**Background**
Technicians in data rooms link new switches, which have LC ports, to older panels with SC ports. They need a duplex multimode fibre patch cord, 10 m long, with an LC duplex plug at one end and an SC duplex plug at the other. Cords are changed live, from the aisle, beside cords that must stay connected.

**Goals**
- Loss below 0.5 dB and return loss above 30 dB per connection, over 500 matings.
- Each plug is pushed home and released by one hand, without tools; releasing the LC end takes under 20 N of thumb force.
- A pull of 44 N on a leg neither frees a plug nor loads the glass. An LC plug also stands 20 N sideways.
- Tips stay clean until use.
- Works cost below 8 euros, packed.

**Constraints**
- 100,000 cords a year.
- Fibre: OM3, 50/125. Legs 3.0 mm, for existing cable managers; no bend under 30 mm radius.
- LC port, IEC 61754-20: pitch 6.25 mm; plug body 4.47 mm square for the first 12.1 mm; ferrule 1.25 mm, pressed at 5 to 6 N; catch 9.9 mm behind the mated tip.
- SC port, IEC 61754-4: pitch 12.7 mm; body 8.95 x 7.35 mm; key 1.7 x 0.9 mm; ferrule 2.5 mm, pressed at 7.8 to 11.8 N; hooks catch 7.3 mm behind the free tip.
- Room per duplex plug: SC 28 x 12 mm, LC 15 x 14 mm. Strain relief ends within 65 mm of the plug's front.
- Indoors, -20 to +50 C. Low-smoke, halogen-free cord; plug plastics to UL 94 V-0.
- Packed: at most 250 x 250 x 50 mm and 250 g.
- The maker assembles fibre cords and does small moulding and turning. It cannot grind ferrules, and its presses cannot push a stiff melt through thin walls.

# The design

Sizes are in mm. Along a plug, x runs back from its front face.

**What the ports and the cable pull demand**

1. *Two separate jobs.* The ferrules must float and press tip to tip, while 44 N on the cable must bypass them. So each plug has a sprung ferrule, and a separate path from yarn to crimp to body to port. The fibre slides freely in its jacket.

2. *Four single plugs, paired by clips.* A one-piece LC duplex body would be at least 6.25 + 4.47 = 10.7 wide and would fit the room. But one bad polish would then scrap two fibre ends, and crossed fibres could not be corrected. Single plugs are polished and measured alone, then clipped in the right order. This serves the cost aim.

**Keeping the tips pressed together**

3. *Bought ferrules.* Zirconia ferrules come domed and pressed into plated brass holders, since the maker cannot grind them. Zirconia suits 500 matings. Grooves on the SC holder and a hexagon on the LC holder stop rotation but leave play for the adapter's sleeve to centre the tip.

4. *Springs of 304 wire*, taking G = 70 GPa and 0.5 retreat when mated.
   - SC: 0.5 wire, 3.0 mean diameter, 6 active coils. Rate = 70,000 x 0.5^4 / (8 x 3^3 x 6) = 3.4 N/mm. Compressed 8.7 - 6.3 + 0.5 = 2.9, it gives 9.8 N.
   - LC: 0.4 wire, 2.5 mean diameter, 6 coils, 2.4 N/mm. Compressed 6.8 - 5.0 + 0.5 = 2.3, it gives 5.5 N.
   - The holders stop on the rear bodies after 1.0 and 0.9 of retreat, with 1.3 and 0.9 left before the springs are solid.

**An SC plug that ignores the cable but obeys the hand**

5. *Frame and sliding housing.* The port's hooks drop behind ridges on an inner frame, which carries the cable. Pull and spring bear on two faces of 0.775 x 3: (44 + 9.8) / 4.65 = 11.6 MPa. If housing and frame were one piece, nothing could lift the hooks. So the housing slides back 2 on the frame, and its cams rise 1.3 in 2.2 of length. They lift the hooks over the 0.775 ridges in the first 1.3 of travel.

6. *Materials.* The frame is glass-filled PBT, stiff and steady in damp air. The housing must stretch over the frame's stop lugs, so it is PA6.

7. *Brass SC rear body.* Between the 3.5 spring and the frame's 4.6 bore there is room for a wall of only 0.4, and the tail must resist a crimp. Turned brass does both. Two barbs snap into the frame's windows, and flats stop it turning.

8. *SC clip.* Two identical halves, 25 x 13 x 10 together, come from one cavity and snap together without screws; this also serves the cost aim. Each tongue is 0.7 thick and bends 0.4 at 3.5 from its root: 1.5 x 0.7 x 0.4 / 3.5^2 = 3.4% strain. That rules out glass-filled PBT; PA6 can take it once, at assembly.

**An LC latch in a 4.47 square plug**

9. *Latch moulded with the housing.* A 0.7 leaf rises from the nose to two ears 4.8 above the axis. Cable pull and spring compress it: (44 + 5.5) / (0.7 x 3.3) = 21 MPa. Buckling in moist PA6 must still be worked out, and the leaf widened or, as far as its strain allows, thickened if it governs. Pressed onto the body, the ears' tops sink to an estimated 3.15. I assume that the port's ledge is at 3.4.

10. *PA6 for latch and trigger.* Polycarbonate would absorb less moisture, but this maker's presses won't fill the leaf or the 0.55 trigger with it. PA6 flows and bends; the price is some change of size with humidity.

11. *One trigger for both latches.* The LC clip holds the plugs at their pitch and carries a 10 wide pad over both levers. The pad rises forward over the latches, so they don't snag when the cord is drawn through others.

12. *Plastic LC rear body on a brass post.* An all-plastic crimp tail would have a wall of (3.4 - 1.6) / 2 = 0.9 and would creep under the sleeve. An all-brass body would need its square, neck, key and barbs milled 200,000 times a year. A small turned post inside a moulding avoids both. Its groove bears on pi/4 x (2.9^2 - 2.5^2) = 1.7 mm2, at 26 MPa.

**Holding and bending the cable**

13. *Crimps.* Half-hard aluminium sleeves press the aramid yarn into knurls, and squeeze each jacket onto a brass eyelet. Adhesive-lined heat-shrink would save the two LC eyelets, but it has no V-0 rating.

14. *Boots.* Slotted TPE boots, tapered to 4.1, spread the bend and stay soft in the cold. Plain TPE has no V-0 rating, so theirs is a halogen-free, flame-retardant grade. It may be stiffer, so the bend test must use it. LC boots are 5.8 across, which leaves 0.45 between them.

15. *Packing.* A reel with a 60 core would meet the bend limit, but adds a moulding and mass. A tied coil, about 20 turns at a mean radius near 79, needs only two twist ties.

**Making**

- Bought: LSZH duplex cable, ferrules in holders, PTFE guide tubes, ties.
- Moulded: frame, housings, clips, LC rear body, boots, caps. Long cores have 0.5 degree draft; windows and boot slots open along the mould's pull.
- Turned brass: SC rear body, then its flats milled and the piece plated; LC post, in one set-up.
- Cold formed: sleeves, 0.3 oversize on diameter until crimped, and eyelets.
- Coiled: springs. Cut: LDPE markers and the card label.

**Assembly**

1. Cut and coil the cable, split and strip its ends. Thread on markers, boots and sleeves.
2. Fit eyelets, rear bodies and springs.
3. Push guide tubes into the holders; glue in the fibres, cure and cleave.
4. Snap on SC frames and LC housings. Crimp, and push the boots home.
5. Polish and inspect.
6. Snap on SC housings, measure the losses, check polarity and fit the clips.
7. Cap the ferrules, tie the coil and add the label.

**Check against the brief**

| Target | Verdict |
|---|---|
| Loss, return loss, 500 matings | To be tested |
| Ferrule force | SC met: 9.8 N, within 7.8 to 11.8 even if a 0.2 error in length shifts it by 0.7. LC to be tested: 5.5 N at nominal size, but a 0.2 error in the spring's length uses up nearly all the margin, so the spring must be made to a load: 5 to 6 N at 4.5 long |
| One hand, no tools; LC under 20 N | To be tested; estimate 7 N |
| 44 N pull | To be tested. With the springs' push, the barbs bear at about 45 MPa (SC) and 38 MPa (LC); the crimps' grip on yarn and jackets, at both ends, can't be calculated |
| 20 N sideways, LC | To be tested. At mid-sleeve the load lies 10.2 behind the housing; 203 N mm on the 3.24 spigot with its 1.6 bore gives 65 MPa, and more at its sharp shoulder, which needs a fillet that the model doesn't have yet |
| Clean tips | Capped; to be tested |
| OM3, 3.0 legs, 10 m length | Cable met: bought as OM3 50/125, 2 x 3.0. Length to be measured at cutting |
| Port sizes | Body, pitch, ferrule and catch (LC 9.9, SC 7.3) as given. SC channels, cams, nose and ridges, and the LC ledge, to be checked with gauges |
| Room | Met: SC 25 x 10 of 28 x 12, LC 13.2 x 11.8 of 15 x 14; boots end at 56 and 53.4, of 65 |
| 30 bend radius | Met in the coil, about 65 at its inside; to be tested at the boots and where the legs join the coil |
| -20 to +50 C | To be tested |
| Fire | Missed in part: the cable complies, and so do frames, housings, clips, LC rear bodies and boots if their grades are halogen-free and rated V-0 at the thinnest walls, which are under 0.6 in the boots. The markers sit on the cable, not on the plugs, and their LDPE is free of halogen, which PVC is not. The LDPE caps have no V-0 rating and the PVC ties contain halogen. Both come off before use, but the ties must change to a polyethylene coat, and the buyer must be asked whether the caps may stay; if not, they need a halogen-free V-0 grade. The PTFE guide tubes contain halogen too. Before release they must change to a halogen-free plastic rated V-0 at their 0.15 wall, which the model doesn't have yet. Such a tube may be stiffer, and the bought holder's bore squeezes it by 0.05, or 3.6% of its diameter. So plastic and fit have to be worked out together, and the press fit tried |
| Packed size and mass | Size met: about 195 across, of 250, and under 40 thick, of 50. Mass estimated at 170 g, to be weighed |
| 8 euros, 100,000 a year | Neither shown: prices, cycle times and labour have to be worked out. Cost is served by plugs that are polished singly, identical clip halves, the moulded LC rear body and the tied coil |

Still open: the LC latch needs an estimated friction of at least 0.16 to hold under pull. Before release, the 10.8 degree slope of its leaf must be reworked to hold at the lowest friction found in ports. Latch and trigger work at an estimated 2% strain or slightly more, so their spring-back must be tested after long use; if it fades, the parts that bend must be longer or thinner, and the leaf then checked again for buckling. Nothing returns the SC housing except the hand and the port's hooks.

design.py (build123d, millimetres) builds the pieces and their assembly, and ends with product, the parts list, where each made piece names the folder of its shop programs. Its other words: bodies: what moves as one, the first standing still; joins: how the copies of a body hold; joints: a tree, each at 0 in the pose drawn; holds_by: the pair that keeps a setting, or hand, or load; loose: taken away before the rest moves; stops: copies that meet at the end of a range; followers: pushed along until they touch; springs: their two ends; cables: drawn only; order: each copy with the way it comes from, and how far; show: about six seconds of the product at work; beside: lies by the product; in_place: wound, tied or threaded where it sits; limbs: a latch, tab or flap that bends as part of its piece; yearly: how many are made in a year; spec: the ratings, loads, sizes and flows of such a product; tools: tool points with their payload. Part 1 of 2:

FILE: design.py
import math

from build123d import *


# Plug pieces lie along x, measured back from the plug's nose; key and latch point to +z.
DRAFT, PLAY = 0.5, 0.1

# Cable: two legs, 10 m
CABLE_D = 3
JACKET_BORE, BUFFER_D, GLASS_D, FERRULE_BORE = 2, 0.9, 0.125, 0.127
FUNNEL_D, FUNNEL_L, DOME_R = 0.7, 0.8, 15
FIBRE_L = 7  # of the buffer, drawn inside the jacket
GUIDE_D, GUIDE_BORE, GUIDE_L, GUIDE_SEAT_D, GUIDE_SEAT_L, HOLDER_BORE = 1.4, 1.1, 6, 1.35, 3, 1
EYELET_BORE, EYELET_L, EYELET_RIM, SLEEVE_WALL = 1.3, 5, 0.4, 0.4
CRIMP, KNURL_BITE, JACKET_BITE = 0.3, 0.08, 0.3  # on the diameter: a sleeve's room before it is crimped, and its bite after

# SC plug: the duplex interface of IEC 61754-4
SC_PITCH, SC_W, SC_H, SC_L = 12.7, 8.95, 7.35, 24.5
SC_KEY_W, SC_KEY_H, SC_KEY_X = 1.7, 0.9, (5, 9.8)
SC_CHANNEL_H, SC_CAM_W, SC_CAM_L, SC_CORNERS_W = 4.6, 7.8, 2.2, 4.8
SC_LEAD_L, SC_LEAD_W, SC_LEAD_H = 1.2, 0.7, 0.4
SC_STROKE = 2
SC_GRIP_X, SC_GRIP_H, SC_WAIST_X, SC_WAIST_DEPTH = 13.2, 7.7, (20, 21.5), 0.45
SC_FINGER_X, SC_FINGER_W = [SC_GRIP_X + 1 + 1.4 * k for k in range(4)], 0.5  # grooves for the fingers
SC_FERRULE_D, SC_FERRULE_L, SC_TIP = 2.499, 10.5, -1.9
SC_NOSE_W, SC_NOSE_BORE, SC_NOSE_DEPTH = 5.9, 4.85, 5.3
SC_RELIEF_W = 2.2  # the nose is open above and below, where its wall is too thin to fill
SC_RIDGE_W, SC_RIDGE_H, SC_RIDGE_X, SC_NECK_W = 6.75, 3, (4.2, 5.4), 5.2
SC_FRAME_W, SC_FRAME_H, SC_FRAME_L, SC_FRAME_BORE = 6.6, 5.5, 16.4, 4.6
SC_LUG_W, SC_LUG_H, SC_LUG_X, SC_SLIT_X, SC_SLIT_W = 7.5, 2.4, (7.8, 9.4), 8.2, 2.6
SC_COLLAR_D, SC_COLLAR_X, SC_GATE_RECESS = 3.3, 5.8, 0.2
SC_FLANGE_D, SC_FLANGE_X, SC_GROOVE_W = 4.4, (7.6, 9.7), 1
SC_STEM_D, SC_STEM_END, SC_RETREAT = 2.3, 16.6, 1
SC_BARREL_D, SC_POCKET_D, SC_POCKET_END, SC_BODY_BORE = 4.5, 3.7, 16, 2.6
SC_BARB_D, SC_BARB_X, SC_WINDOW_H, SC_FLATS = 5.4, (13.4, 14.6), 3.2, 4.6
SC_TAIL_D, SC_TAIL_END = 4.3, 22
SC_SLEEVE_X, SC_JACKET_X, SC_SLEEVE_END, SC_STEP_D, SC_BELL_L = 17, 23.4, 28.5, 4.1, 1
SC_SPRING = dict(wire=0.5, outer=3.5, active_coils=6, free_length=8.7, fitted_length=SC_POCKET_END - SC_FLANGE_X[1])
SC_BOOT_END, SC_BOOT_D, SC_SLOT_W = 56, 6, 0.7
SC_SLOTS = [3.6 + 1.75 * k + 0.05 * k * k for k in range(11)]  # from the boot's end, closer toward it
SC_CLIP_W, SC_CLIP_H, SC_CLIP_X = 25, 10, (12.8, 25.8)
SC_CLIP_SLOT_W, SC_CLIP_SLOT_X, SC_PANEL_W = 1.4, (16.4, 21.8), 5
SC_LINES, SC_LINE_PITCH, SC_LINE_W = 6, 1, 0.4
SC_TONGUE_X, SC_TONGUE_T, SC_TONGUE_L, SC_HOOK, SC_HOOK_L = (16.5, 22.5), 0.7, 4.4, 0.4, 0.9
SC_RAMP_H, SC_RAMP_DEPTH, SC_PRY_W, SC_PRY_H = 2.4, 0.3, 2.4, 0.7
SC_PEG_X, SC_PEG_L, SC_PEG_W, SC_PEG_H = (14.6, 23.6), 2, 1.1, 3
SC_CAP = dict(end=-5.2, flange_d=6, flange_t=1.3, d=4.2, mouth=SC_NOSE_DEPTH, ferrule_d=SC_FERRULE_D)

# LC plug: the duplex interface of IEC 61754-20
LC_PITCH, LC_SQUARE, LC_CORNER, LC_L = 6.25, 4.47, 0.4, 16.5
LC_CATCH, LC_EARS_W, LC_EARS_L, LC_ROOT_W, LC_LEVER_W = 8.6, 4.3, 5.2, 3.3, 2.5
# The free ears stand 4.8 over the axis. An adapter's ledge is taken as 3.4: their ramps begin 0.2 under it, and they can be pressed 0.25 under it
LC_LATCH_X, LC_CREASE_X = (1.3, 13.2), 5.5
LC_LATCH_T, LC_EARS_T = (0.7, 1.2), 0.85  # of the leaf and the lever, and of the ears
LC_LATCH_GAP, LC_LATCH_ANGLE, LC_CATCH_RAKE = 0.3, 10.8, 4
KNOB_Z, KNOB_H, KNOB_R = 7.8, 2.3, 0.4
LC_FERRULE_D, LC_FERRULE_L, LC_TIP, LC_BORE, LC_NOSE_DEPTH = 1.249, 7, -1.8, 3.1, 3.2
LC_HEX, LC_FLANGE_X, LC_SOCKET_END, LC_STEM_D, LC_RETREAT = 2.5, (3.8, 6), 5.6, 1.9, 0.9
LC_BODY_X, LC_BODY_BORE, LC_NECK_W, LC_NECK_END = (11, 21.6), 1.6, 3.6, 18.3
LC_STEM_END = LC_BODY_X[0] - LC_RETREAT
LC_BARB_D, LC_BARB_H, LC_BARB_Z, LC_BARB_X, LC_SLIT_X, LC_SLIT_W = 3.9, 1.8, 0.3, (13.6, 15.2), 10, 1.6
LC_POST_X, LC_POST_D, LC_PILOT_D = (16.6, 25.6), 3.4, 2.3
LC_ANCHOR_X, LC_ANCHOR_D, LC_GROOVE_X, LC_GROOVE_D = 18.6, 2.9, (19.6, 20.6), 2.5
LC_JACKET_X, LC_SLEEVE_END, LC_STEP_D, LC_BELL_L = 26.6, 31.7, 3.8, 1
LC_SPRING = dict(wire=0.4, outer=2.9, active_coils=6, free_length=6.8, fitted_length=LC_BODY_X[0] - LC_FLANGE_X[1])
LC_BOOT_END, LC_BOOT_D, LC_BOOT_TAPER, LC_SLOT_W = 53.4, 5.8, 16, 0.6
LC_SLOTS = [4.8, 6.4, 9.6, 11.2]  # from the boot's end
LC_CLIP_W, LC_CLIP_X, LC_CLIP_WALL = 13.2, (14.7, 21.6), 1.05
BRIDGE_Z = LC_SQUARE / 2 + LC_CLIP_WALL
LC_NOTCH_W, LC_NOTCH_H = 0.8, 1.3
LC_HOOK, LC_INNER_HOOK = 0.6, 0.35
TRIGGER_W, TRIGGER_TIP, TRIGGER_R = 10, 12.4, 1.8
TRIGGER_T, TRIGGER_ANGLE = 0.55, 20
TRIGGER_RIBS, TRIGGER_RIB_R = [TRIGGER_TIP + 1.4 + 1.2 * k for k in range(4)], 0.35
LC_CAP = dict(end=-4.4, flange_d=4.8, flange_t=0.9, d=2.9, mouth=LC_NOSE_DEPTH, ferrule_d=LC_FERRULE_D)

BOOT_TIP_D, BOOT_WEB = 4.1, 2.2
BOOT_GRIP, BOOT_TIP_GRIP, CAP_GRIP = 0.3, 0.2, 0.1
MARKER_W, MARKER_H, MARKER_L, MARKER_WALL, MARKER_R = 6.6, 4.1, 4.6, 0.6, 1.8
MARKERS = [(0, -18), (1, -25), (0, 5), (1, 18)]  # leg, and distance from its LC boot or, if negative, from its SC boot
TIE_W, TIE_T, TIE_GROOVE_R = 2.4, 1, 0.25
LABEL_W, LABEL_H, LABEL_T, LABEL_R = 76, 47, 0.5, 0.5

# The coil, as packed. Its turns lie in a double spiral across the bundle, so that both ends come out on top.
COIL_X, COIL_Y, COIL_Z, COIL_LEAN = 77, 80.5, 11.2, 1.5
LAY, CORE = 3.05, 0.8  # from strand to strand; room at the spiral's centre
COIL_START, COIL_TURNS, LC_TURNS, STEPS = -140, 19.75, 10.9, 16
SPIRAL_TURN, SPREAD, SWAY = 245, 0.15, -25
SC_AT = Location((-76.5, 26.5, 30.25), (0, 0, -90))
LC_AT = Location((86.5, 10.8, 26.5), (0, 0, -108))
LABEL_AT = Location((0.5, -2.5, 0), (0, 0, -3))
# Each leg's way from its boot into the coil
LC_WAYS = [[(61.5, -52.5, 25), (50, -71, 23.5), (27, -83.5, 24), (1.5, -87, 23.5), (-30.5, -78, 24)],
           [(65, -56, 27.5), (51, -68, 26.5), (27.5, -80, 24), (-1, -83.5, 24), (-29.5, -75, 24)]]
SC_WAYS = [[(-66, -54.5, 27.5), (-55, -68.5, 25), (-36, -82, 22), (35, -83.5, 21), (49.5, -74.5, 18)],
           [(-78, -49, 27.5), (-63, -67, 22), (-38, -84.5, 19.5), (16, -91, 19.5), (45, -80, 16)]]
# Each tie's two turns round the coil and a pair of plugs, from the plugs' nose
SC_TIE = [(19.2, 0, -29.6), (16.4, -7.6, -26.8), (13.6, -12, -13.8), (11.4, -11.4, 4), (11.4, -6.6, 5.6), (11.4, 5.4, 5.4), (11.2, 10.8, 4.4),
          (17.2, 13, -11.6), (23.8, 13.2, -18.6), (26.4, 7.2, -27.6), (27.4, 0.2, -29.6), (28.4, -9.4, -25), (29.2, -13.4, -13), (29.2, -11.6, -1.6),
          (29.2, -8.8, 2.6), (29.2, 5.8, 4), (29.4, 10.2, 1.6), (29.4, 14.4, -11.6), (26, 13.4, -21.4), (21.6, 7.2, -28.4)]
LC_TIE = [(38.8, -2.8, -26), (40.4, -15.4, -17.6), (40.2, -15.6, -12.4), (36.8, -10, -0.8), (34, -3, 3.6), (33, 6.6, 1.8), (32.4, 9, -3.8),
          (32, 11, -11.8), (33, 6, -23.2), (33.6, -4.4, -26), (35.6, -12.4, -23.6), (36.8, -15.6, -11.4), (37.6, -12.2, -0.8), (36.4, -2.8, 4.2),
          (35.8, 4, 3.6), (36.6, 8.4, -1.8), (39, 11.4, -11.4), (40, 5.6, -23)]


def turned(*outline, mode=Mode.ADD):
    """Revolves an outline of (x, diameter) about the plug's axis."""
    with BuildSketch() as half:
        Polygon(*[(x, d / 2) for x, d in outline], align=None)
    return revolve(half.sketch, Axis.X, mode=mode)


def rod(x0, x1, d, d1=None, mode=Mode.ADD):
    """A cylinder or cone on the plug's axis."""
    return turned((x0, 0), (x1, 0), (x1, d1 or d), (x0, d), mode=mode)


def block(x0, x1, w, h, y=0, z=0, mode=Mode.ADD):
    """A box from x0 to x1, centred on y and z."""
    with Locations(((x0 + x1) / 2, y, z)):
        return Box(x1 - x0, w, h, mode=mode)


def mirrored(widths):
    """The corners of a plan that has the given (x, width) steps."""
    return [(x, -w / 2) for x, w in widths] + [(x, w / 2) for x, w in widths[::-1]]


def stepped(widths, h, mode=Mode.ADD):
    """A prism of height h on such a plan."""
    with BuildSketch() as plan:
        Polygon(*mirrored(widths), align=None)
    return extrude(plan.sketch, h / 2, both=True, mode=mode)


def opened(size, length):
    """A core's size after a length of draft."""
    return size + 2 * length * math.tan(math.radians(DRAFT))


def make_bush(outline):
    """A piece that is one revolved outline."""
    with BuildPart() as bush:
        turned(*outline)
    return bush.part


def make_tube(x0, x1, d, bore):
    return make_bush([(x0, bore), (x1, bore), (x1, d), (x0, d)])


def make_ferrule(tip, length, d, bevel):
    """Domed in front; at the rear, a funnel for the fibre."""
    end = tip + length
    with BuildPart() as ferrule:
        turned((tip, FERRULE_BORE), (end - FUNNEL_L, FERRULE_BORE), (end, FUNNEL_D), (end, d), (tip + 2 * bevel, d), (tip, d - 2 * bevel))
        with Locations((tip + DOME_R, 0)):
            Sphere(DOME_R, mode=Mode.INTERSECT)
    return ferrule.part


def holder_bore(front, ferrule_end, ferrule_d, end):
    """Cuts a holder's bore: the ferrule's seat, the buffer's way, and the guide tube's seat with its lead-in."""
    seat = end - GUIDE_SEAT_L
    turned((front, 0), (end, 0), (end, GUIDE_D + 2 * PLAY), (end - 0.4, GUIDE_SEAT_D), (seat, GUIDE_SEAT_D), (seat, HOLDER_BORE),
           (ferrule_end, HOLDER_BORE), (ferrule_end, ferrule_d), (front, ferrule_d), mode=Mode.SUBTRACT)


def make_fibre_end(tip, length, end):
    """The stripped fibre in a plug: bare glass in the ferrule, then the buffer, which slides in the jacket."""
    return make_bush([(tip, 0), (end, 0), (end, BUFFER_D), (tip + length, BUFFER_D), (tip + length, GLASS_D), (tip, GLASS_D)])


def make_spring(sizes):
    with BuildPart() as spring:
        with BuildSketch():
            Circle(sizes["outer"] / 2)
            Circle(sizes["outer"] / 2 - sizes["wire"], mode=Mode.SUBTRACT)
        extrude(amount=sizes["fitted_length"])
    return spring.part


def sleeve_blank(front, post_end, jacket, end, post_d, small):
    """A crimp sleeve as it is made, wide enough to slide over knurl, yarn and jacket. Its stations are (x, bore, outside)."""
    large = post_d + 2 * SLEEVE_WALL
    return [(x, bore + CRIMP, d + CRIMP) for x, bore, d in ((front, post_d, large), (post_end, post_d, large), (jacket, CABLE_D, small), (end, CABLE_D, small))]


def crimped(station, x, bore):
    """The same metal, closed to that bore."""
    _, open_bore, d = station
    return x, bore, math.sqrt(d**2 - open_bore**2 + bore**2)


def sleeve_outline(stations):
    return [(x, bore) for x, bore, _ in stations] + [(x, d) for x, _, d in stations[::-1]]


SC_BLANK = sleeve_blank(SC_SLEEVE_X, SC_TAIL_END, SC_JACKET_X, SC_SLEEVE_END, SC_TAIL_D, SC_STEP_D)
LC_BLANK = sleeve_blank(LC_BODY_X[1], LC_POST_X[1], LC_JACKET_X, LC_SLEEVE_END, LC_POST_D, LC_STEP_D)
SC_BELL_X = SC_SLEEVE_END - SC_BELL_L
SC_WAIST = [(SC_JACKET_X, CABLE_D), (SC_JACKET_X + 0.5, CABLE_D - JACKET_BITE), (SC_BELL_X - 0.5, CABLE_D - JACKET_BITE)]
# The large steps bite into the knurls, in whose valleys the yarn lies. The small steps squeeze the jackets on the eyelets, and their ends stay wide, for the boots
SC_SLEEVE = [*[crimped(SC_BLANK[0], x, SC_TAIL_D - KNURL_BITE) for x in (SC_SLEEVE_X, SC_TAIL_END)],
             *[crimped(SC_BLANK[-1], x, bore) for x, bore in (*SC_WAIST, (SC_BELL_X, CABLE_D + CRIMP), (SC_SLEEVE_END, CABLE_D + CRIMP))]]
LC_BELL_X = LC_SLEEVE_END - LC_BELL_L
LC_WAIST = [(LC_JACKET_X, CABLE_D), (LC_JACKET_X + 0.5, CABLE_D - JACKET_BITE), (LC_BELL_X - 0.5, CABLE_D - JACKET_BITE)]
LC_SLEEVE = [*[crimped(LC_BLANK[0], x, LC_POST_D - KNURL_BITE) for x in (LC_BODY_X[1], LC_POST_X[1])],
             *[crimped(LC_BLANK[-1], x, bore) for x, bore in (*LC_WAIST, (LC_BELL_X, CABLE_D + CRIMP), (LC_SLEEVE_END, CABLE_D + CRIMP))]]
EYELET = [(-EYELET_RIM, EYELET_BORE), (EYELET_L, EYELET_BORE), (EYELET_L, JACKET_BORE - 0.4), (EYELET_L - 0.8, JACKET_BORE), (0, JACKET_BORE), (0, CABLE_D), (-EYELET_RIM, CABLE_D)]


def make_sc_cable_end():
    """The jacket, as the crimp has squeezed it."""
    return make_bush([(SC_BOOT_END, CABLE_D), (SC_BOOT_END, JACKET_BORE), (SC_JACKET_X, JACKET_BORE), *SC_WAIST, (SC_BELL_X, CABLE_D)])


def make_lc_cable_end():
    return make_bush([(LC_BOOT_END, CABLE_D), (LC_BOOT_END, JACKET_BORE), (LC_JACKET_X, JACKET_BORE), *LC_WAIST, (LC_BELL_X, CABLE_D)])


def make_sc_crimp_sleeve():
    return make_bush(sleeve_outline(SC_SLEEVE))


def make_lc_crimp_sleeve():
    return make_bush(sleeve_outline(LC_SLEEVE))


def make_eyelet():
    return make_bush(EYELET)


def make_cap(end, flange_d, flange_t, d, mouth, ferrule_d):
    """A dust cap; only the end of its bore grips the ferrule, and it stays clear of the polished tip."""
    bore, floor, neck = ferrule_d - CAP_GRIP, end + flange_t + 0.3, end + flange_t + 0.5
    with BuildPart() as cap:
        turned((end, 0), (floor, 0), (floor, bore), (0, bore), (0.3, ferrule_d + PLAY / 2), (mouth, ferrule_d + 2 * PLAY), (mouth, d), (neck, opened(d, mouth - neck)), (end + flange_t, flange_d), (end, flange_d))
        fillet([edge for edge in cap.edges().filter_by(GeomType.CIRCLE) if edge.radius > flange_d / 2 - 0.01], 0.3)
    return cap.part


def make_sc_cap():
    return make_cap(**SC_CAP)


def make_lc_cap():
    return make_cap(**LC_CAP)


def boot_core(seat, end):
    """The room in a boot: its seat of (x, diameter) on the crimp sleeve, with a lead-in; free where it bends; snug on the cable at its tip."""
    (front, mouth), tip = seat[0], CABLE_D - BOOT_TIP_GRIP
    with BuildPart() as core:
        turned((front, 0), (end, 0), (end, tip), (end - 2, tip), (end - 3, CABLE_D + PLAY), (seat[-1][0] + 5, CABLE_D + 0.6), *seat[:0:-1], (front + 0.6, mouth), (front, mouth + 0.7))
    return core.part


def sc_boot_core():
    """A bead lies in the sleeve's waist, ahead of its wide end."""
    waist, bell = (SC_SLEEVE[k][2] - BOOT_GRIP for k in (3, -1))
    return boot_core([(SC_JACKET_X, waist), (SC_WAIST[-1][0], waist), (SC_BELL_X, bell), (SC_SLEEVE_END, bell)], SC_BOOT_END)


def lc_boot_core():
    return boot_core([(x, LC_SLEEVE[0][2] - BOOT_GRIP) for x in (LC_BODY_X[1], LC_SLEEVE_END)], LC_BOOT_END)


def make_boot(outside, end, slots, slot_w, core):
    """Its slots come in pairs, by turns above and below and at the sides."""
    reach = 8
    with BuildPart() as boot:
        turned((end, BOOT_TIP_D), (end, 0), (outside[0][0], 0), *outside)
        for k, slot in enumerate(slots):
            for off in ((BOOT_WEB + reach) / 2, -(BOOT_WEB + reach) / 2):
                block(end - slot - slot_w / 2, end - slot + slot_w / 2, reach, reach, y=off * (k % 2), z=off * (1 - k % 2), mode=Mode.SUBTRACT)
        add(core, mode=Mode.SUBTRACT)
    return boot.part


def make_sc_boot():
    step = SC_L + SC_STROKE  # the housing slides over the boot as far as this
    outside = [(SC_JACKET_X, SC_FRAME_H), (step, SC_FRAME_H), (step + 1.5, SC_BOOT_D), (step + 4, SC_BOOT_D)]
    return make_boot(outside, SC_BOOT_END, SC_SLOTS, SC_SLOT_W, sc_boot_core())


def make_lc_boot():
    return make_boot([(LC_BODY_X[1], LC_BOOT_D), (LC_BOOT_END - LC_BOOT_TAPER, LC_BOOT_D)], LC_BOOT_END, LC_SLOTS, LC_SLOT_W, lc_boot_core())


def key_grooves(width, length):
    """Cuts four grooves in the rim of the SC flange, or of the core that leaves the frame's keys."""
    with BuildSketch(Plane.YZ.offset(SC_FLANGE_X[0])) as grooves:
        with PolarLocations(SC_FLANGE_D / 2 + 0.5, 4, start_angle=45):
            SlotCenterToCenter(1, width)
    extrude(grooves.sketch, length, mode=Mode.SUBTRACT)


def make_sc_holder():
    front, back = SC_FLANGE_X
    with BuildPart() as holder:
        turned((SC_COLLAR_X, 0), (SC_STEM_END, 0), (SC_STEM_END, SC_STEM_D - 0.3), (SC_STEM_END - 0.15, SC_STEM_D), (back, SC_STEM_D),
               (back, SC_FLANGE_D), (front, SC_FLANGE_D), (front, SC_COLLAR_D), (SC_COLLAR_X, SC_COLLAR_D))
        holder_bore(SC_COLLAR_X, SC_TIP + SC_FERRULE_L, SC_FERRULE_D, SC_STEM_END)
        key_grooves(SC_GROOVE_W, back - front)
    return holder.part

def sc_frame_cores():
    """The rooms in the frame, in front of the flange's seat and behind it."""
    seat, fork = SC_FLANGE_X[0], SC_BARB_X[0] - PLAY
    with BuildPart() as front:
        rod(0, SC_NOSE_DEPTH, opened(SC_NOSE_BORE, SC_NOSE_DEPTH / 2), opened(SC_NOSE_BORE, -SC_NOSE_DEPTH / 2))
        rod(SC_NOSE_DEPTH, seat, SC_COLLAR_D + 2 * PLAY)
        stepped([(0, opened(SC_RELIEF_W, SC_NOSE_DEPTH)), (SC_NOSE_DEPTH, SC_RELIEF_W)], SC_FRAME_H + 2)
    with BuildPart() as rear:
        rod(seat, fork, SC_FRAME_BORE, opened(SC_FRAME_BORE, fork - seat))
        key_grooves(SC_GROOVE_W - 2 * PLAY, 2.2)
        with BuildSketch() as slit:  # its round end lets the fork spring over the barbs
            Polygon(*mirrored([(SC_SLIT_X, SC_SLIT_W - 0.4), (fork, SC_SLIT_W), (fork, SC_FLATS + PLAY), (SC_FRAME_L, opened(SC_FLATS + PLAY, SC_FRAME_L - fork))]), align=None)
            fillet(slit.vertices().group_by(Axis.X)[0], 1)
        extrude(amount=SC_FRAME_H / 2 + 1, both=True)
    return front.part, rear.part

def make_sc_frame():
    seat, neck = SC_FLANGE_X[0], SC_RIDGE_X[1]
    with BuildPart() as frame:
        stepped([(0, SC_CORNERS_W), (seat, SC_CORNERS_W), (seat, SC_FRAME_W), (SC_FRAME_L, SC_FRAME_W)], SC_FRAME_H)  # narrow where the housing's cams run
        stepped([(0, SC_NOSE_W), (neck, SC_NOSE_W), (neck, SC_NECK_W), (seat, SC_NECK_W)], SC_RIDGE_H)
        block(*SC_RIDGE_X, SC_RIDGE_W, SC_RIDGE_H)  # the adapter's hooks catch behind it
        stepped([(SC_LUG_X[0], SC_FRAME_W), (SC_LUG_X[1] - 0.4, SC_LUG_W), (SC_LUG_X[1], SC_LUG_W)], SC_LUG_H)  # the housing snaps over these
        block(SC_BARB_X[0] - PLAY, SC_BARB_X[1], SC_W, SC_WINDOW_H, mode=Mode.SUBTRACT)
        block(neck + 0.3, seat, SC_W, 2 * SC_GATE_RECESS, z=-SC_FRAME_H / 2, mode=Mode.SUBTRACT)  # keeps the gate's stub off the housing
        add(sc_frame_cores(), mode=Mode.SUBTRACT)
    return frame.part


def make_sc_rear_body():
    front = SC_FLANGE_X[1] + SC_RETREAT
    with BuildPart() as body:
        turned((front, SC_POCKET_D), (SC_POCKET_END, SC_POCKET_D), (SC_POCKET_END, SC_BODY_BORE), (SC_TAIL_END, SC_BODY_BORE),
               (SC_TAIL_END, SC_TAIL_D - 0.6), (SC_TAIL_END - 0.3, SC_TAIL_D), (SC_FRAME_L, SC_TAIL_D), (SC_FRAME_L, SC_BARB_D),
               (SC_BARB_X[1] - 0.3, SC_BARB_D), (SC_BARB_X[0], SC_BARREL_D), (front, SC_BARREL_D))
        for side in (-1, 1):  # flats in the frame's fork, which leave two barbs
            block(SC_BARB_X[1], SC_FRAME_L, 2, SC_BARB_D, y=side * (SC_FLATS / 2 + 1), mode=Mode.SUBTRACT)
    return body.part


def sc_housing_cores():
    """The rooms in the housing, for the frame's nose and for its body."""
    step, cores = SC_RIDGE_X[1], []
    for sizes, length in (([(SC_CORNERS_W, SC_FRAME_H), (SC_NOSE_W, SC_RIDGE_H - PLAY)], -step), ([(SC_FRAME_W, SC_FRAME_H)], SC_L - step)):
        with BuildPart() as core:
            for w, h in sizes:
                with BuildSketch(Plane.YZ.offset(step)):
                    Rectangle(w + 2 * PLAY, h + 2 * PLAY)
                extrude(amount=length, taper=-DRAFT)
        cores.append(core.part)
    return cores


def sc_section(x, w, h):
    """The housing's outline at x; top and bottom fall away from the parting."""
    with BuildSketch(Plane.YZ.offset(x)) as section:
        edge = opened(h, -w / 2)
        Polygon(*mirrored([(-w / 2, edge), (0, h), (w / 2, edge)]), align=None)
        fillet([corner for corner in section.vertices() if abs(corner.X) > 1], 0.3)
    return section.sketch


def make_sc_housing():
    bar, neck, seat = SC_RIDGE_X[0] - SC_STROKE, SC_RIDGE_X[1], SC_FLANGE_X[0]
    with BuildPart() as housing:
        loft([sc_section(0, SC_W - 2 * SC_LEAD_W, SC_H - 2 * SC_LEAD_H), sc_section(SC_LEAD_L, SC_W, SC_H)])  # lead-in, all round
        for x0, x1, h in ((SC_LEAD_L, SC_GRIP_X, SC_H), (SC_GRIP_X, SC_L, SC_GRIP_H)):
            extrude(sc_section(x0, SC_W, h), x1 - x0, dir=(1, 0, 0))
        with BuildSketch():
            with Locations((sum(SC_KEY_X) / 2, 0)):
                key = Rectangle(SC_KEY_X[1] - SC_KEY_X[0], SC_KEY_W)
            fillet(key.vertices().group_by(Axis.X)[0], 0.7)
        extrude(amount=SC_H / 2 + SC_KEY_H)
        # On each side, a channel for the adapter's hook; its floor is the cam, which starts level with the frame's neck and lifts the hook over the ridge
        cam = [(0, SC_CAM_W - 0.5), (0.5, SC_CAM_W), (neck - SC_CAM_L, SC_CAM_W), (neck, SC_NECK_W), (neck, SC_CORNERS_W), (seat, SC_CORNERS_W), (seat, SC_W + 1), (0, SC_W + 1)]
        for side in (-1, 1):
            with BuildSketch():
                Polygon(*[(x, side * w / 2) for x, w in cam[::side]], align=None)
            extrude(amount=SC_CHANNEL_H / 2, both=True, mode=Mode.SUBTRACT)
            block(*SC_WAIST_X, 2 * SC_WAIST_DEPTH, SC_H + 1, y=side * SC_W / 2, mode=Mode.SUBTRACT)
            for x in SC_FINGER_X:
                block(x, x + SC_FINGER_W, 0.4, SC_H + 1, y=side * SC_W / 2, mode=Mode.SUBTRACT)
        # The ends of these windows stop the slide, on the frame's ridges and on its lugs
        block(bar, seat, SC_W + 1, SC_RIDGE_H + 2 * PLAY, mode=Mode.SUBTRACT)
        block(seat, SC_LUG_X[1], SC_W + 1, SC_LUG_H + 2 * PLAY, mode=Mode.SUBTRACT)
        add(sc_housing_cores(), mode=Mode.SUBTRACT)
    return housing.part


def sc_clip_core():
    """Two pockets, whose ribs lie in the housings' waists; the boots' notches; the slot between; the pegs' sockets, which core out the web."""
    room, depth, front, back = SC_W + 2 * PLAY, SC_GRIP_H / 2 + PLAY, SC_CLIP_X[0] - 1, SC_L + PLAY
    rib_l, rib_w = SC_WAIST_X[1] - SC_WAIST_X[0] - 2 * PLAY, 2 * SC_WAIST_DEPTH
    with BuildPart() as core:
        for y in (-SC_PITCH / 2, SC_PITCH / 2):
            with BuildSketch():
                with Locations(((front + back) / 2, y)):
                    Rectangle(back - front, room)
            extrude(amount=depth, taper=DRAFT)
            for side in (-1, 1):  # the ribs are chamfered, to find the waists
                for z, less in ((0, 0.8), (0.7, 0), (depth, opened(0, -depth))):
                    with BuildSketch(Plane((sum(SC_WAIST_X) / 2, y + side * room / 2, z))):
                        Rectangle(rib_l - less, rib_w - less)
                loft(ruled=True, mode=Mode.SUBTRACT)
            with BuildSketch(Plane.YZ.offset(SC_L - 1)):
                with Locations((y, 0)):
                    Circle(SC_BOOT_D / 2 + 0.3)
            extrude(amount=3.5)
        with BuildSketch():
            with Locations((sum(SC_CLIP_SLOT_X) / 2, 0)):
                Rectangle(SC_CLIP_SLOT_X[1] - SC_CLIP_SLOT_X[0], SC_CLIP_SLOT_W)
        extrude(amount=SC_CLIP_H / 2, taper=DRAFT)
        with BuildSketch():
            with Locations(*[(x, SC_PEG_W / 2) for x in SC_PEG_X]):
                Rectangle(SC_PEG_L + PLAY, SC_PEG_W)
        extrude(amount=SC_GRIP_H / 2, taper=DRAFT)
    return core.part


def make_sc_clip_half():
    """The upper half; the lower one is the same piece, turned over about x."""
    (front, back), (x0, x1) = SC_CLIP_X, SC_TONGUE_X
    top, side = SC_CLIP_H / 2, SC_CLIP_W / 2
    inner, catch = side - SC_TONGUE_T, SC_TONGUE_L - SC_HOOK_L
    with BuildPart() as half:
        with BuildSketch():
            with Locations(((front + back) / 2, 0)):
                RectangleRounded(back - front, SC_CLIP_W, 0.4)
        extrude(amount=top, taper=DRAFT)
        chamfer(half.edges().group_by(Axis.Z)[-1], 0.2)
        add(sc_clip_core(), mode=Mode.SUBTRACT)
        # Grip lines on both sides of a plain panel over each plug, and a sunk panel at the rear
        with BuildSketch(Plane.XY.offset(top)):
            with Locations((sum(SC_CLIP_SLOT_X) / 2, 0)):
                with GridLocations(SC_LINE_PITCH, SC_PITCH, SC_LINES, 2):
                    Rectangle(SC_LINE_W, 2 * SC_PANEL_W + 0.4)
                    Rectangle(SC_LINE_W, SC_PANEL_W, mode=Mode.SUBTRACT)
            with Locations((back - 1.8, 0)):
                Rectangle(2.4, SC_PANEL_W)
        extrude(amount=-0.12, mode=Mode.SUBTRACT)
        # The pegs of the two halves meet before the tongues do, and bear their side push
        with Locations(*[(x, -SC_PEG_W / 2, 0) for x in SC_PEG_X]):
            Box(SC_PEG_L - PLAY / 2, SC_PEG_W - PLAY, SC_PEG_H, align=(Align.CENTER, Align.CENTER, Align.MAX))
        chamfer(half.edges().group_by(Axis.Z)[0], 0.3)
        # The tongue on one side hooks into the catch on the other half
        with BuildSketch(Plane.YZ.offset(x0)):
            Polygon((inner, 0), (inner, -catch), (inner - SC_HOOK, -catch), (inner - SC_HOOK, -catch - 0.3), (inner + PLAY, -SC_TONGUE_L),
                    (side - 0.04, -SC_TONGUE_L), (side, 0), align=None)
        extrude(amount=x1 - x0)
        # A notch in its tip lets a nail get behind it
        with BuildSketch(Plane.YZ.offset((x0 + x1) / 2)):
            lip = SC_PRY_H - SC_TONGUE_L
            Polygon((side, lip), (side - 0.4, lip), (inner, -catch), (inner - SC_HOOK, -catch), (inner - SC_HOOK, -SC_TONGUE_L), (side, -SC_TONGUE_L), align=None)
        extrude(amount=SC_PRY_W / 2, both=True, mode=Mode.SUBTRACT)
        # The catch, behind a ramp
        with BuildSketch(Plane.YZ.offset(x0 - PLAY)):
            Polygon((-side, 0), (SC_RAMP_DEPTH - inner, 0), (-inner, SC_RAMP_H), (-inner, catch - PLAY), (SC_HOOK - inner, catch - PLAY),
                    (SC_HOOK - inner, SC_TONGUE_L + PLAY), (-side, SC_TONGUE_L + PLAY), align=None)
        extrude(amount=x1 - x0 + 2 * PLAY, mode=Mode.SUBTRACT)
    return half.part


def make_lc_holder():
    front, back = LC_FLANGE_X
    with BuildPart() as holder:
        with BuildSketch(Plane.YZ.offset(front)):
            RegularPolygon(LC_HEX / 2, 6, major_radius=False)
        extrude(amount=back - front)
        turned((front, LC_HEX - 0.2), (front + 0.4, LC_HEX + 0.6), (front, LC_HEX + 0.6), mode=Mode.SUBTRACT)
        rod(back, LC_STEM_END, LC_STEM_D)
        holder_bore(front, LC_TIP + LC_FERRULE_L, LC_FERRULE_D, LC_STEM_END)
    return holder.part


def lc_bore(x):
    """The housing's rear bore at x."""
    return opened(LC_BORE, x - LC_SOCKET_END)


def lc_slit(x, width):
    """The slit in the housing's top, or the rear body's key that fills it."""
    with BuildSketch() as plan:
        Polygon(*mirrored([(x, width), (LC_L, opened(width, LC_L - x))]), align=None)
        fillet(plan.vertices().group_by(Axis.X)[0], width / 3)
    extrude(plan.sketch, LC_SQUARE / 2)


def lc_housing_cores():
    """The nose bore; and the room for holder, spring and rear body, slit on top so that it springs over the barbs."""
    seat = LC_FLANGE_X[0]
    with BuildPart() as front:
        rod(0, LC_NOSE_DEPTH, opened(LC_BORE, LC_NOSE_DEPTH / 2), opened(LC_BORE, -LC_NOSE_DEPTH / 2))
        rod(LC_NOSE_DEPTH, seat, LC_FERRULE_D + 0.25)
    with BuildPart() as rear:
        with BuildSketch(Plane.YZ.offset(seat)):
            RegularPolygon((LC_HEX + 1.5 * PLAY) / 2, 6, major_radius=False)
        extrude(amount=LC_SOCKET_END - seat)
        rod(LC_SOCKET_END, LC_L, LC_BORE, lc_bore(LC_L))
        lc_slit(LC_SLIT_X, LC_SLIT_W)
    return front.part, rear.part


def under(x):
    """The latch's underside at x."""
    return x, LC_SQUARE / 2 + LC_LATCH_GAP + (x - LC_LATCH_X[0]) * math.tan(math.radians(LC_LATCH_ANGLE))


def over(x, thickness):
    """So far above it, along the rake of the catch faces."""
    return x - thickness * math.tan(math.radians(LC_CATCH_RAKE)), under(x)[1] + thickness


def make_lc_housing():
    top, ears, (root, tip), (thin, thick) = LC_SQUARE / 2, LC_CATCH - LC_EARS_L, LC_LATCH_X, LC_LATCH_T
    with BuildPart() as housing:
        with BuildSketch(Plane.YZ):
            RectangleRounded(LC_SQUARE, LC_SQUARE, LC_CORNER)
        extrude(amount=LC_L)
        chamfer(housing.edges().group_by(Axis.X)[0], 0.2)
        # The latch: a leaf, and two ramped ears whose raked catch faces bear at their lower edge, so that a pull runs along the leaf as in a strut
        with BuildSketch(Plane.XZ) as leaf:
            Polygon((0.2, top - LC_CORNER), (root, top - LC_CORNER), under(root), under(LC_CATCH), over(LC_CATCH, thick), over(LC_CREASE_X, thin), over(root / 2, thin), (0.2, top), align=None)
            fillet(leaf.vertices().sort_by_distance(under(root))[0], LC_LATCH_GAP - 0.05)
        extrude(amount=LC_ROOT_W / 2, both=True)
        with BuildSketch(Plane.XZ):
            Polygon(under(ears), under(LC_CATCH), over(LC_CATCH, LC_EARS_T), over(LC_CATCH - 0.4, LC_EARS_T), over(ears, 0.25), align=None)
        extrude(amount=LC_EARS_W / 2, both=True)
        # The lever's knob lies under the trigger, and its heel stops on the body once the ears are free
        with BuildSketch(Plane.XZ) as lever:
            Polygon(under(LC_CATCH), (tip, KNOB_Z - KNOB_H), (tip, KNOB_Z), (tip - 1, KNOB_Z), over(LC_CATCH, thick), align=None)
            fillet(lever.vertices().group_by(Axis.Y)[-1], KNOB_R)
        extrude(amount=LC_LEVER_W / 2, both=True)
        block(LC_BARB_X[0] - PLAY, LC_BARB_X[1], LC_SQUARE + 1, LC_BARB_H + 2 * PLAY, z=LC_BARB_Z, mode=Mode.SUBTRACT)
        add(lc_housing_cores(), mode=Mode.SUBTRACT)
    return housing.part


def make_lc_post():
    """Knurled on its tail, for the yarn, and on both sides of the groove, where the rear body is moulded round it."""
    (front, end), (groove0, groove1), face = LC_POST_X, LC_GROOVE_X, LC_BODY_X[1]
    return make_bush([(front, LC_BODY_BORE), (end, LC_BODY_BORE), (end, LC_POST_D), (face, LC_POST_D), (face, LC_ANCHOR_D),
                      (groove1, LC_ANCHOR_D), (groove1, LC_GROOVE_D), (groove0, LC_GROOVE_D), (groove0, LC_ANCHOR_D),
                      (LC_ANCHOR_X, LC_ANCHOR_D), (LC_ANCHOR_X, LC_PILOT_D), (front, LC_PILOT_D)])


def make_lc_rear_body():
    front, back = LC_BODY_X
    with BuildPart() as barbs:
        turned((LC_BARB_X[0], 0), (LC_BARB_X[1], 0), (LC_BARB_X[1], LC_BARB_D), (LC_BARB_X[1] - 0.3, LC_BARB_D), (LC_BARB_X[0], LC_BORE - 2 * LC_BARB_Z))
        block(front, back, LC_SQUARE, LC_BARB_H, mode=Mode.INTERSECT)
    with BuildPart() as body:
        with Locations((0, 0, LC_BARB_Z)):  # toward the housing's slit, where it opens most
            add(barbs.part)
        rod(front, LC_L, lc_bore(front) - PLAY / 2, lc_bore(LC_L) - PLAY / 2)
        lc_slit(LC_SLIT_X + PLAY, LC_SLIT_W - PLAY / 2)
        rod(LC_SLIT_X, front, lc_bore(front), mode=Mode.SUBTRACT)  # the key's tip reaches over the spring
        block(LC_L, LC_NECK_END, LC_NECK_W, LC_SQUARE)
        with BuildSketch(Plane.YZ.offset(LC_NECK_END)) as section:  # its lower corners are square, for the clip's hooks
            Rectangle(LC_SQUARE, LC_SQUARE)
            fillet(section.vertices().group_by(Axis.Y)[-1], LC_CORNER)
        extrude(amount=back - LC_NECK_END)
        rod(front, back, LC_BODY_BORE, mode=Mode.SUBTRACT)
        add(make_lc_post(), mode=Mode.SUBTRACT)
    return body.part


def trigger_z(x):
    """The height of the middle of the trigger's pad, which lies just over the latches' knobs."""
    slope = math.radians(TRIGGER_ANGLE)
    return KNOB_Z - KNOB_R + (KNOB_R + TRIGGER_T / 2 + PLAY / 2) / math.cos(slope) + (LC_LATCH_X[1] - KNOB_R - x) * math.tan(slope)


def make_lc_clip():
    (front, back), half, room = LC_CLIP_X, LC_SQUARE / 2, LC_SQUARE + PLAY
    foot, root = -half - 1, back - TRIGGER_T / 2
    inner, outer = (LC_PITCH - room) / 2 + LC_INNER_HOOK, (LC_PITCH + room) / 2 - LC_HOOK
    with BuildPart() as clip:
        # A bridge with three legs, which hook under both edges of each plug
        with BuildSketch(Plane.YZ.offset((front + back) / 2)):
            with Locations((0, (BRIDGE_Z + foot) / 2)):
                RectangleRounded(LC_CLIP_W, BRIDGE_Z - foot, 0.4)
            with GridLocations(LC_PITCH, 1, 2, 1):
                Rectangle(room, LC_SQUARE, mode=Mode.SUBTRACT)
            mouth = [(outer + LC_HOOK + PLAY, foot), (outer, -half - 0.3), (outer, -half), (inner, -half), (inner, -half - 0.3), (inner - LC_INNER_HOOK - PLAY, foot)]
            for side in (-1, 1):
                Polygon(*[(side * y, z) for y, z in mouth[::side]], align=None, mode=Mode.SUBTRACT)
        extrude(amount=(back - front) / 2, both=True, taper=DRAFT)
        block(front, LC_L, LC_PITCH + room + PLAY, 2 * LC_SQUARE, mode=Mode.SUBTRACT)  # only two cheeks reach along the housings
        block(LC_L + PLAY / 2, LC_NECK_END - PLAY / 2, LC_PITCH - LC_NECK_W - PLAY, LC_SQUARE + 2 * PLAY)  # ribs, in the rear bodies' necks
        # The trigger curls up from the rear edge and reaches over both latches
        with BuildSketch(Plane.XZ):
            with BuildLine():
                FilletPolyline((root, BRIDGE_Z - 0.5), (root, trigger_z(root)), (TRIGGER_TIP, trigger_z(TRIGGER_TIP)), radius=TRIGGER_R)
            trace(line_width=TRIGGER_T)
            with Locations(*[(x, trigger_z(x) + TRIGGER_T / 2 - 0.1) for x in TRIGGER_RIBS]):
                Circle(TRIGGER_RIB_R)
        extrude(amount=TRIGGER_W / 2, both=True)
        block(back - TRIGGER_T - PLAY, back, LC_NOTCH_W, LC_NOTCH_H, z=half + LC_NOTCH_H / 2, mode=Mode.SUBTRACT)
    return clip.part


def make_marker():
    with BuildPart() as marker:
        with BuildSketch(Plane.YZ):
            RectangleRounded(MARKER_W, MARKER_H, MARKER_R)
            offset(amount=-MARKER_WALL, mode=Mode.SUBTRACT)
        extrude(amount=MARKER_L / 2, both=True)
    return marker.part


def make_tie(way):
    path = Edge.make_spline([Vector(point) for point in way], periodic=True)
    with BuildPart() as tie:
        with BuildSketch(Plane(path @ 0, x_dir=(path % 0).cross(Vector(1, 0, 0)), z_dir=path % 0)):
            SlotOverall(TIE_W, TIE_T, rotation=90)
            with GridLocations(TIE_T, 1, 2, 1):
                Circle(TIE_GROOVE_R, mode=Mode.SUBTRACT)
        sweep(path=path, binormal=Pos(1, 0, 0) * path)
    return tie.part


def make_test_label():
    with BuildPart() as label:
        with BuildSketch():
            RectangleRounded(LABEL_W, LABEL_H, LABEL_R)
        extrude(amount=LABEL_T)
    return label.part


SC_PLUGS = [SC_AT * Pos(0, side * SC_PITCH / 2) for side in (1, -1)]
LC_PLUGS = [LC_AT * Pos(0, side * LC_PITCH / 2) for side in (-1, 1)]


def at(plug, x, y=0, z=0):
    return (plug * Pos(x, y, z)).position


def along(plug):
    return at(plug, 1) - at(plug, 0)


def coil_point(turn, leg):
    """Where a leg lies after so many turns from the LC end."""
    around = math.radians(COIL_START - 360 * turn)
    run = (2 * (turn - LC_TURNS) + leg - 0.5) * LAY
    wound = math.sqrt(2 * math.pi * abs(run) / LAY)
    r = math.copysign(LAY * wound / math.pi + CORE * math.tanh(wound), run)
    angle = math.radians(SPIRAL_TURN + SWAY * math.sin(2 * around)) - wound
    out = r * math.cos(angle) * (1 + SPREAD * math.sin(around) ** 2)
    return Vector((COIL_X + out) * math.cos(around) + COIL_LEAN * math.sin(around), (COIL_Y + out) * math.sin(around), COIL_Z + r * math.sin(angle) + TIE_T * math.cos(around) ** 2)

def leg_points(leg):
    """A leg's way from the end of its LC boot through the coil to the end of its SC boot."""
    coil = [coil_point(k / STEPS, leg) for k in range(round(COIL_TURNS * STEPS) + 1)]
    return [at(LC_PLUGS[leg], LC_BOOT_END), *map(Vector, LC_WAYS[leg]), *coil, *map(Vector, SC_WAYS[leg][::-1]), at(SC_PLUGS[leg], SC_BOOT_END)]


def leg_path(leg):
    return Edge.make_spline(leg_points(leg), [along(LC_AT), -along(SC_AT)], scale=False)


def leg_cable(leg):
    path = leg_path(leg)
    return {"d": CABLE_D, "finish": AQUA, "through": [["cord", point, path.tangent_at(point)] for point in leg_points(leg)]}


def marker_place(leg, distance):
    """On a leg, so far from its LC boot; negative: from its SC boot."""
    path = leg_path(leg)
    u = distance / path.length % 1
    way = path % u
    return Location(Plane(path @ u, x_dir=way, z_dir=way.cross(Vector(0, 0, 1)).cross(way)))


if __name__ == "__main__":
    upright = Rot(0, 90, 0)
    guide_tube, marker, clip_half = make_tube(-GUIDE_SEAT_L, GUIDE_L - GUIDE_SEAT_L, GUIDE_D, GUIDE_BORE), make_marker(), make_sc_clip_half()

    def both(plugs, piece, place=Location()):
        return [plug * place * piece for plug in plugs]

    assembly = Compound(children=[
        *both(SC_PLUGS, make_sc_cable_end()),  # SC cable end
        *both(LC_PLUGS, make_lc_cable_end()),  # LC cable end
        *both(SC_PLUGS, make_ferrule(SC_TIP, SC_FERRULE_L, SC_FERRULE_D, 0.3)),  # SC ferrule
        *both(SC_PLUGS, make_sc_holder()),  # SC holder
        *both(SC_PLUGS, make_fibre_end(SC_TIP, SC_FERRULE_L, SC_JACKET_X + FIBRE_L)),  # SC fibre end
        *both(SC_PLUGS, make_spring(SC_SPRING), Pos(SC_FLANGE_X[1]) * upright),  # SC spring
        *both(SC_PLUGS, make_sc_frame()),  # SC frame
        *both(SC_PLUGS, make_sc_rear_body()),  # SC rear body
        *both(SC_PLUGS, make_sc_crimp_sleeve()),  # SC crimp sleeve
        *both(SC_PLUGS, make_eyelet(), Pos(SC_JACKET_X)),  # Eyelet
        *both(LC_PLUGS, make_eyelet(), Pos(LC_JACKET_X)),  # Eyelet
        *both(SC_PLUGS, make_sc_housing()),  # SC housing
        *both(SC_PLUGS, make_sc_boot()),  # SC boot
        *both(SC_PLUGS, make_sc_cap()),  # SC cap
        *[SC_AT * Rot(turn, 0, 0) * clip_half for turn in (0, 180)],  # SC clip half
        *both(LC_PLUGS, make_ferrule(LC_TIP, LC_FERRULE_L, LC_FERRULE_D, 0.2)),  # LC ferrule
        *both(LC_PLUGS, make_lc_holder()),  # LC holder
        *both(LC_PLUGS, make_fibre_end(LC_TIP, LC_FERRULE_L, LC_JACKET_X + FIBRE_L)),  # LC fibre end
        *both(LC_PLUGS, make_spring(LC_SPRING), Pos(LC_FLANGE_X[1]) * upright),  # LC spring
        *both(LC_PLUGS, make_lc_housing()),  # LC housing
        *both(LC_PLUGS, make_lc_rear_body()),  # LC rear body
        *both(LC_PLUGS, make_lc_post()),  # LC post
        *both(LC_PLUGS, make_lc_crimp_sleeve()),  # LC crimp sleeve
        *both(LC_PLUGS, make_lc_boot()),  # LC boot
        *both(LC_PLUGS, make_lc_cap()),  # LC cap
        LC_AT * make_lc_clip(),  # LC clip-1
        *both(SC_PLUGS, guide_tube, Pos(SC_STEM_END)),  # Guide tube
        *both(LC_PLUGS, guide_tube, Pos(LC_STEM_END)),  # Guide tube
        *[marker_place(*where) * marker for where in MARKERS],  # Marker
        SC_AT * make_tie(SC_TIE),  # SC tie-1
        LC_AT * make_tie(LC_TIE),  # LC tie-1
        LABEL_AT * make_test_label(),  # Test label-1
    ])

CABLE = {"bought": "duplex fibre cable OM3 50/125, figure-eight 2 x 3.0 mm, LSZH, 10 m"}
# Ferrules come pressed into their holders. Each fibre is glued in, cured, cleaved and polished flush with the dome (UPC)
SC_FERRULE = {"bought": "SC ferrule with flange, zirconia 2.5 x 10.5 in plated brass, pre-domed, multimode"}
LC_FERRULE = {"bought": "LC ferrule with flange, zirconia 1.25 x 7 in plated brass, pre-domed, multimode"}
BEIGE, KHAKI, WHITE, AQUA = "#d2cdbf plastic", "#b5b08e plastic", "#f3f1ec plastic", "#45bcd2 plastic"
TIE = {"bought": "twist tie, coated wire 2.4 x 1", "material": "PVC", "finish": "#dde0ee plastic", "flexible": True}
SC_BACK, LC_BACK = along(SC_AT), along(LC_AT)
LC_ACROSS = Vector(0, 0, 1).cross(LC_BACK)
ENDS = [("SC", 1, SC_PLUGS[0]), ("SC", 2, SC_PLUGS[1]), ("LC", 1, LC_PLUGS[0]), ("LC", 2, LC_PLUGS[1])]
LEGS = (1, 2)
LATCH_DROP, TRIGGER_DROP = 13, 16.8  # degrees


def made(name, material, finish, **more):
    return {name: {"folder": name.lower().replace(" ", "_"), "material": material, "finish": finish, **more}}


def from_nose(piece, travel=60):
    """Both copies of a piece go on along their plugs, from the front."""
    return {"put": [f"{piece}-1", f"{piece}-2"], "from": -(SC_BACK if piece.startswith(("SC", "Eyelet")) else LC_BACK), "travel": travel}


def ferrule_steps(tube, kind, n, plug):
    back = along(plug)
    return [{"group": f"{kind} ferrule {n}", "steps": [{"put": [f"{kind} holder-{n}", f"{kind} ferrule-{n}"]}, {"put": [f"Guide tube-{tube}"], "from": back, "travel": 12}]},
            {"put": [f"@{kind} ferrule {n}"], "from": -back, "travel": 25}]


product = {
    "name": "Duplex LC-SC OM3 fibre patch cord, 10 m",
    "yearly": 100000,
    "pieces": {
        "SC cable end": {**CABLE, "material": "LSZH", "finish": AQUA},
        "LC cable end": {**CABLE, "material": "LSZH", "finish": AQUA},
        "SC fibre end": {**CABLE, "material": "glass", "finish": WHITE},
        "LC fibre end": {**CABLE, "material": "glass", "finish": WHITE},
        "SC ferrule": {**SC_FERRULE, "material": "ceramic", "finish": "white ceramic"},
        "SC holder": {**SC_FERRULE, "material": "brass C360", "finish": "nickel"},
        "LC ferrule": {**LC_FERRULE, "material": "ceramic", "finish": "white ceramic"},
        "LC holder": {**LC_FERRULE, "material": "brass C360", "finish": "nickel"},
        "Guide tube": {"bought": "PTFE tube 1.4 x 1.1", "material": "PTFE", "finish": WHITE},
        "SC tie": TIE,
        "LC tie": TIE,
        **made("SC spring", "stainless steel 304", "stainless steel"),
        **made("SC frame", "PBT-GF30 V0", WHITE),
        **made("SC rear body", "brass C360", "nickel"),
        **made("SC crimp sleeve", "aluminium 3003-H14", "aluminium", set=True),
        **made("Eyelet", "brass C260", "brass"),
        **made("SC housing", "PA6 V0", BEIGE),
        **made("SC boot", "TPE V0", BEIGE),
        **made("SC clip half", "PA6 V0", BEIGE),
        **made("SC cap", "LDPE", "#d5e2e8 plastic"),
        **made("LC spring", "stainless steel 304", "stainless steel"),
        **made("LC housing", "PA6 V0", KHAKI),
        **made("LC rear body", "PBT-GF30 V0", KHAKI),
        **made("LC post", "brass C360", "brass"),
        **made("LC crimp sleeve", "aluminium 3003-H14", "aluminium", set=True),
        **made("LC boot", "TPE V0", WHITE),
        **made("LC clip", "PA6 V0", KHAKI),
        **made("LC cap", "LDPE", WHITE),
        **made("Marker", "LDPE", "#fbbf17 plastic", flexible=True),
        **made("Test label", "card", "white card"),
    },
    "bodies": {
        "cord": ["SC cable end-1"],
        "SC grip": ["SC housing-1", "SC housing-2", "SC clip half-1", "SC clip half-2"],
        **{f"{kind} ferrule {n}": [f"{kind} ferrule-{n}", f"{kind} holder-{n}", f"{kind} fibre end-{n}", f"Guide tube-{k + 1}"] for k, (kind, n, _) in enumerate(ENDS)},
        **{f"{kind} cap {n}": [f"{kind} cap-{n}"] for kind, n, _ in ENDS},
    },
    "joins": [
        *[join for k, (kind, n, _) in enumerate(ENDS) for join in (
            [f"{kind} ferrule-{n}", f"{kind} holder-{n}", "press"], [f"Guide tube-{k + 1}", f"{kind} holder-{n}", "press"],
            [f"{kind} fibre end-{n}", f"{kind} ferrule-{n}", "glue"], [f"{kind} boot-{n}", f"{kind} crimp sleeve-{n}", "press"],
            [f"{kind} crimp sleeve-{n}", f"{kind} cable end-{n}", "crimp"])],
        *[join for n in LEGS for join in (
            [f"SC crimp sleeve-{n}", f"SC rear body-{n}", "crimp"], [f"Eyelet-{n}", f"SC cable end-{n}", "crimp"], [f"SC frame-{n}", f"SC rear body-{n}", "snap"],
            [f"LC crimp sleeve-{n}", f"LC post-{n}", "crimp"], [f"LC rear body-{n}", f"LC post-{n}", "overmould"],
            [f"LC housing-{n}", f"LC rear body-{n}", "snap"], ["LC clip-1", f"LC rear body-{n}", "snap"], [f"SC housing-{n}", f"SC frame-{n}", "snap"],
            [f"Eyelet-{n + 2}", f"LC cable end-{n}", "crimp"])],
        ["SC clip half-1", "SC clip half-2", "snap"],
        *[[f"{kind} tie-1", f"{kind} boot-{n}", "tie"] for kind, n, _ in ENDS],  # packing: wound round plugs and coil, and undone before use
    ],
    "joints": [
        # Each housing slides on its own frame, and the clip moves both
        {"name": "SC release", "type": "slide", "on": "cord", "moves": "SC grip", "at": SC_AT.position, "axis": SC_BACK, "range": [0, SC_STROKE]},
        *[{"name": f"{kind} retreat {n}", "type": "slide", "on": "cord", "moves": f"{kind} ferrule {n}", "at": plug.position, "axis": along(plug),
           "range": [0, SC_RETREAT if kind == "SC" else LC_RETREAT]} for kind, n, plug in ENDS],
        *[{"name": f"{kind} uncap {n}", "type": "slide", "on": f"{kind} ferrule {n}", "moves": f"{kind} cap {n}", "at": plug.position, "axis": -along(plug),
           "range": [0, 12], "loose": True, "holds_by": [f"{kind} cap-{n}", f"{kind} ferrule-{n}"]} for kind, n, plug in ENDS],
    ],
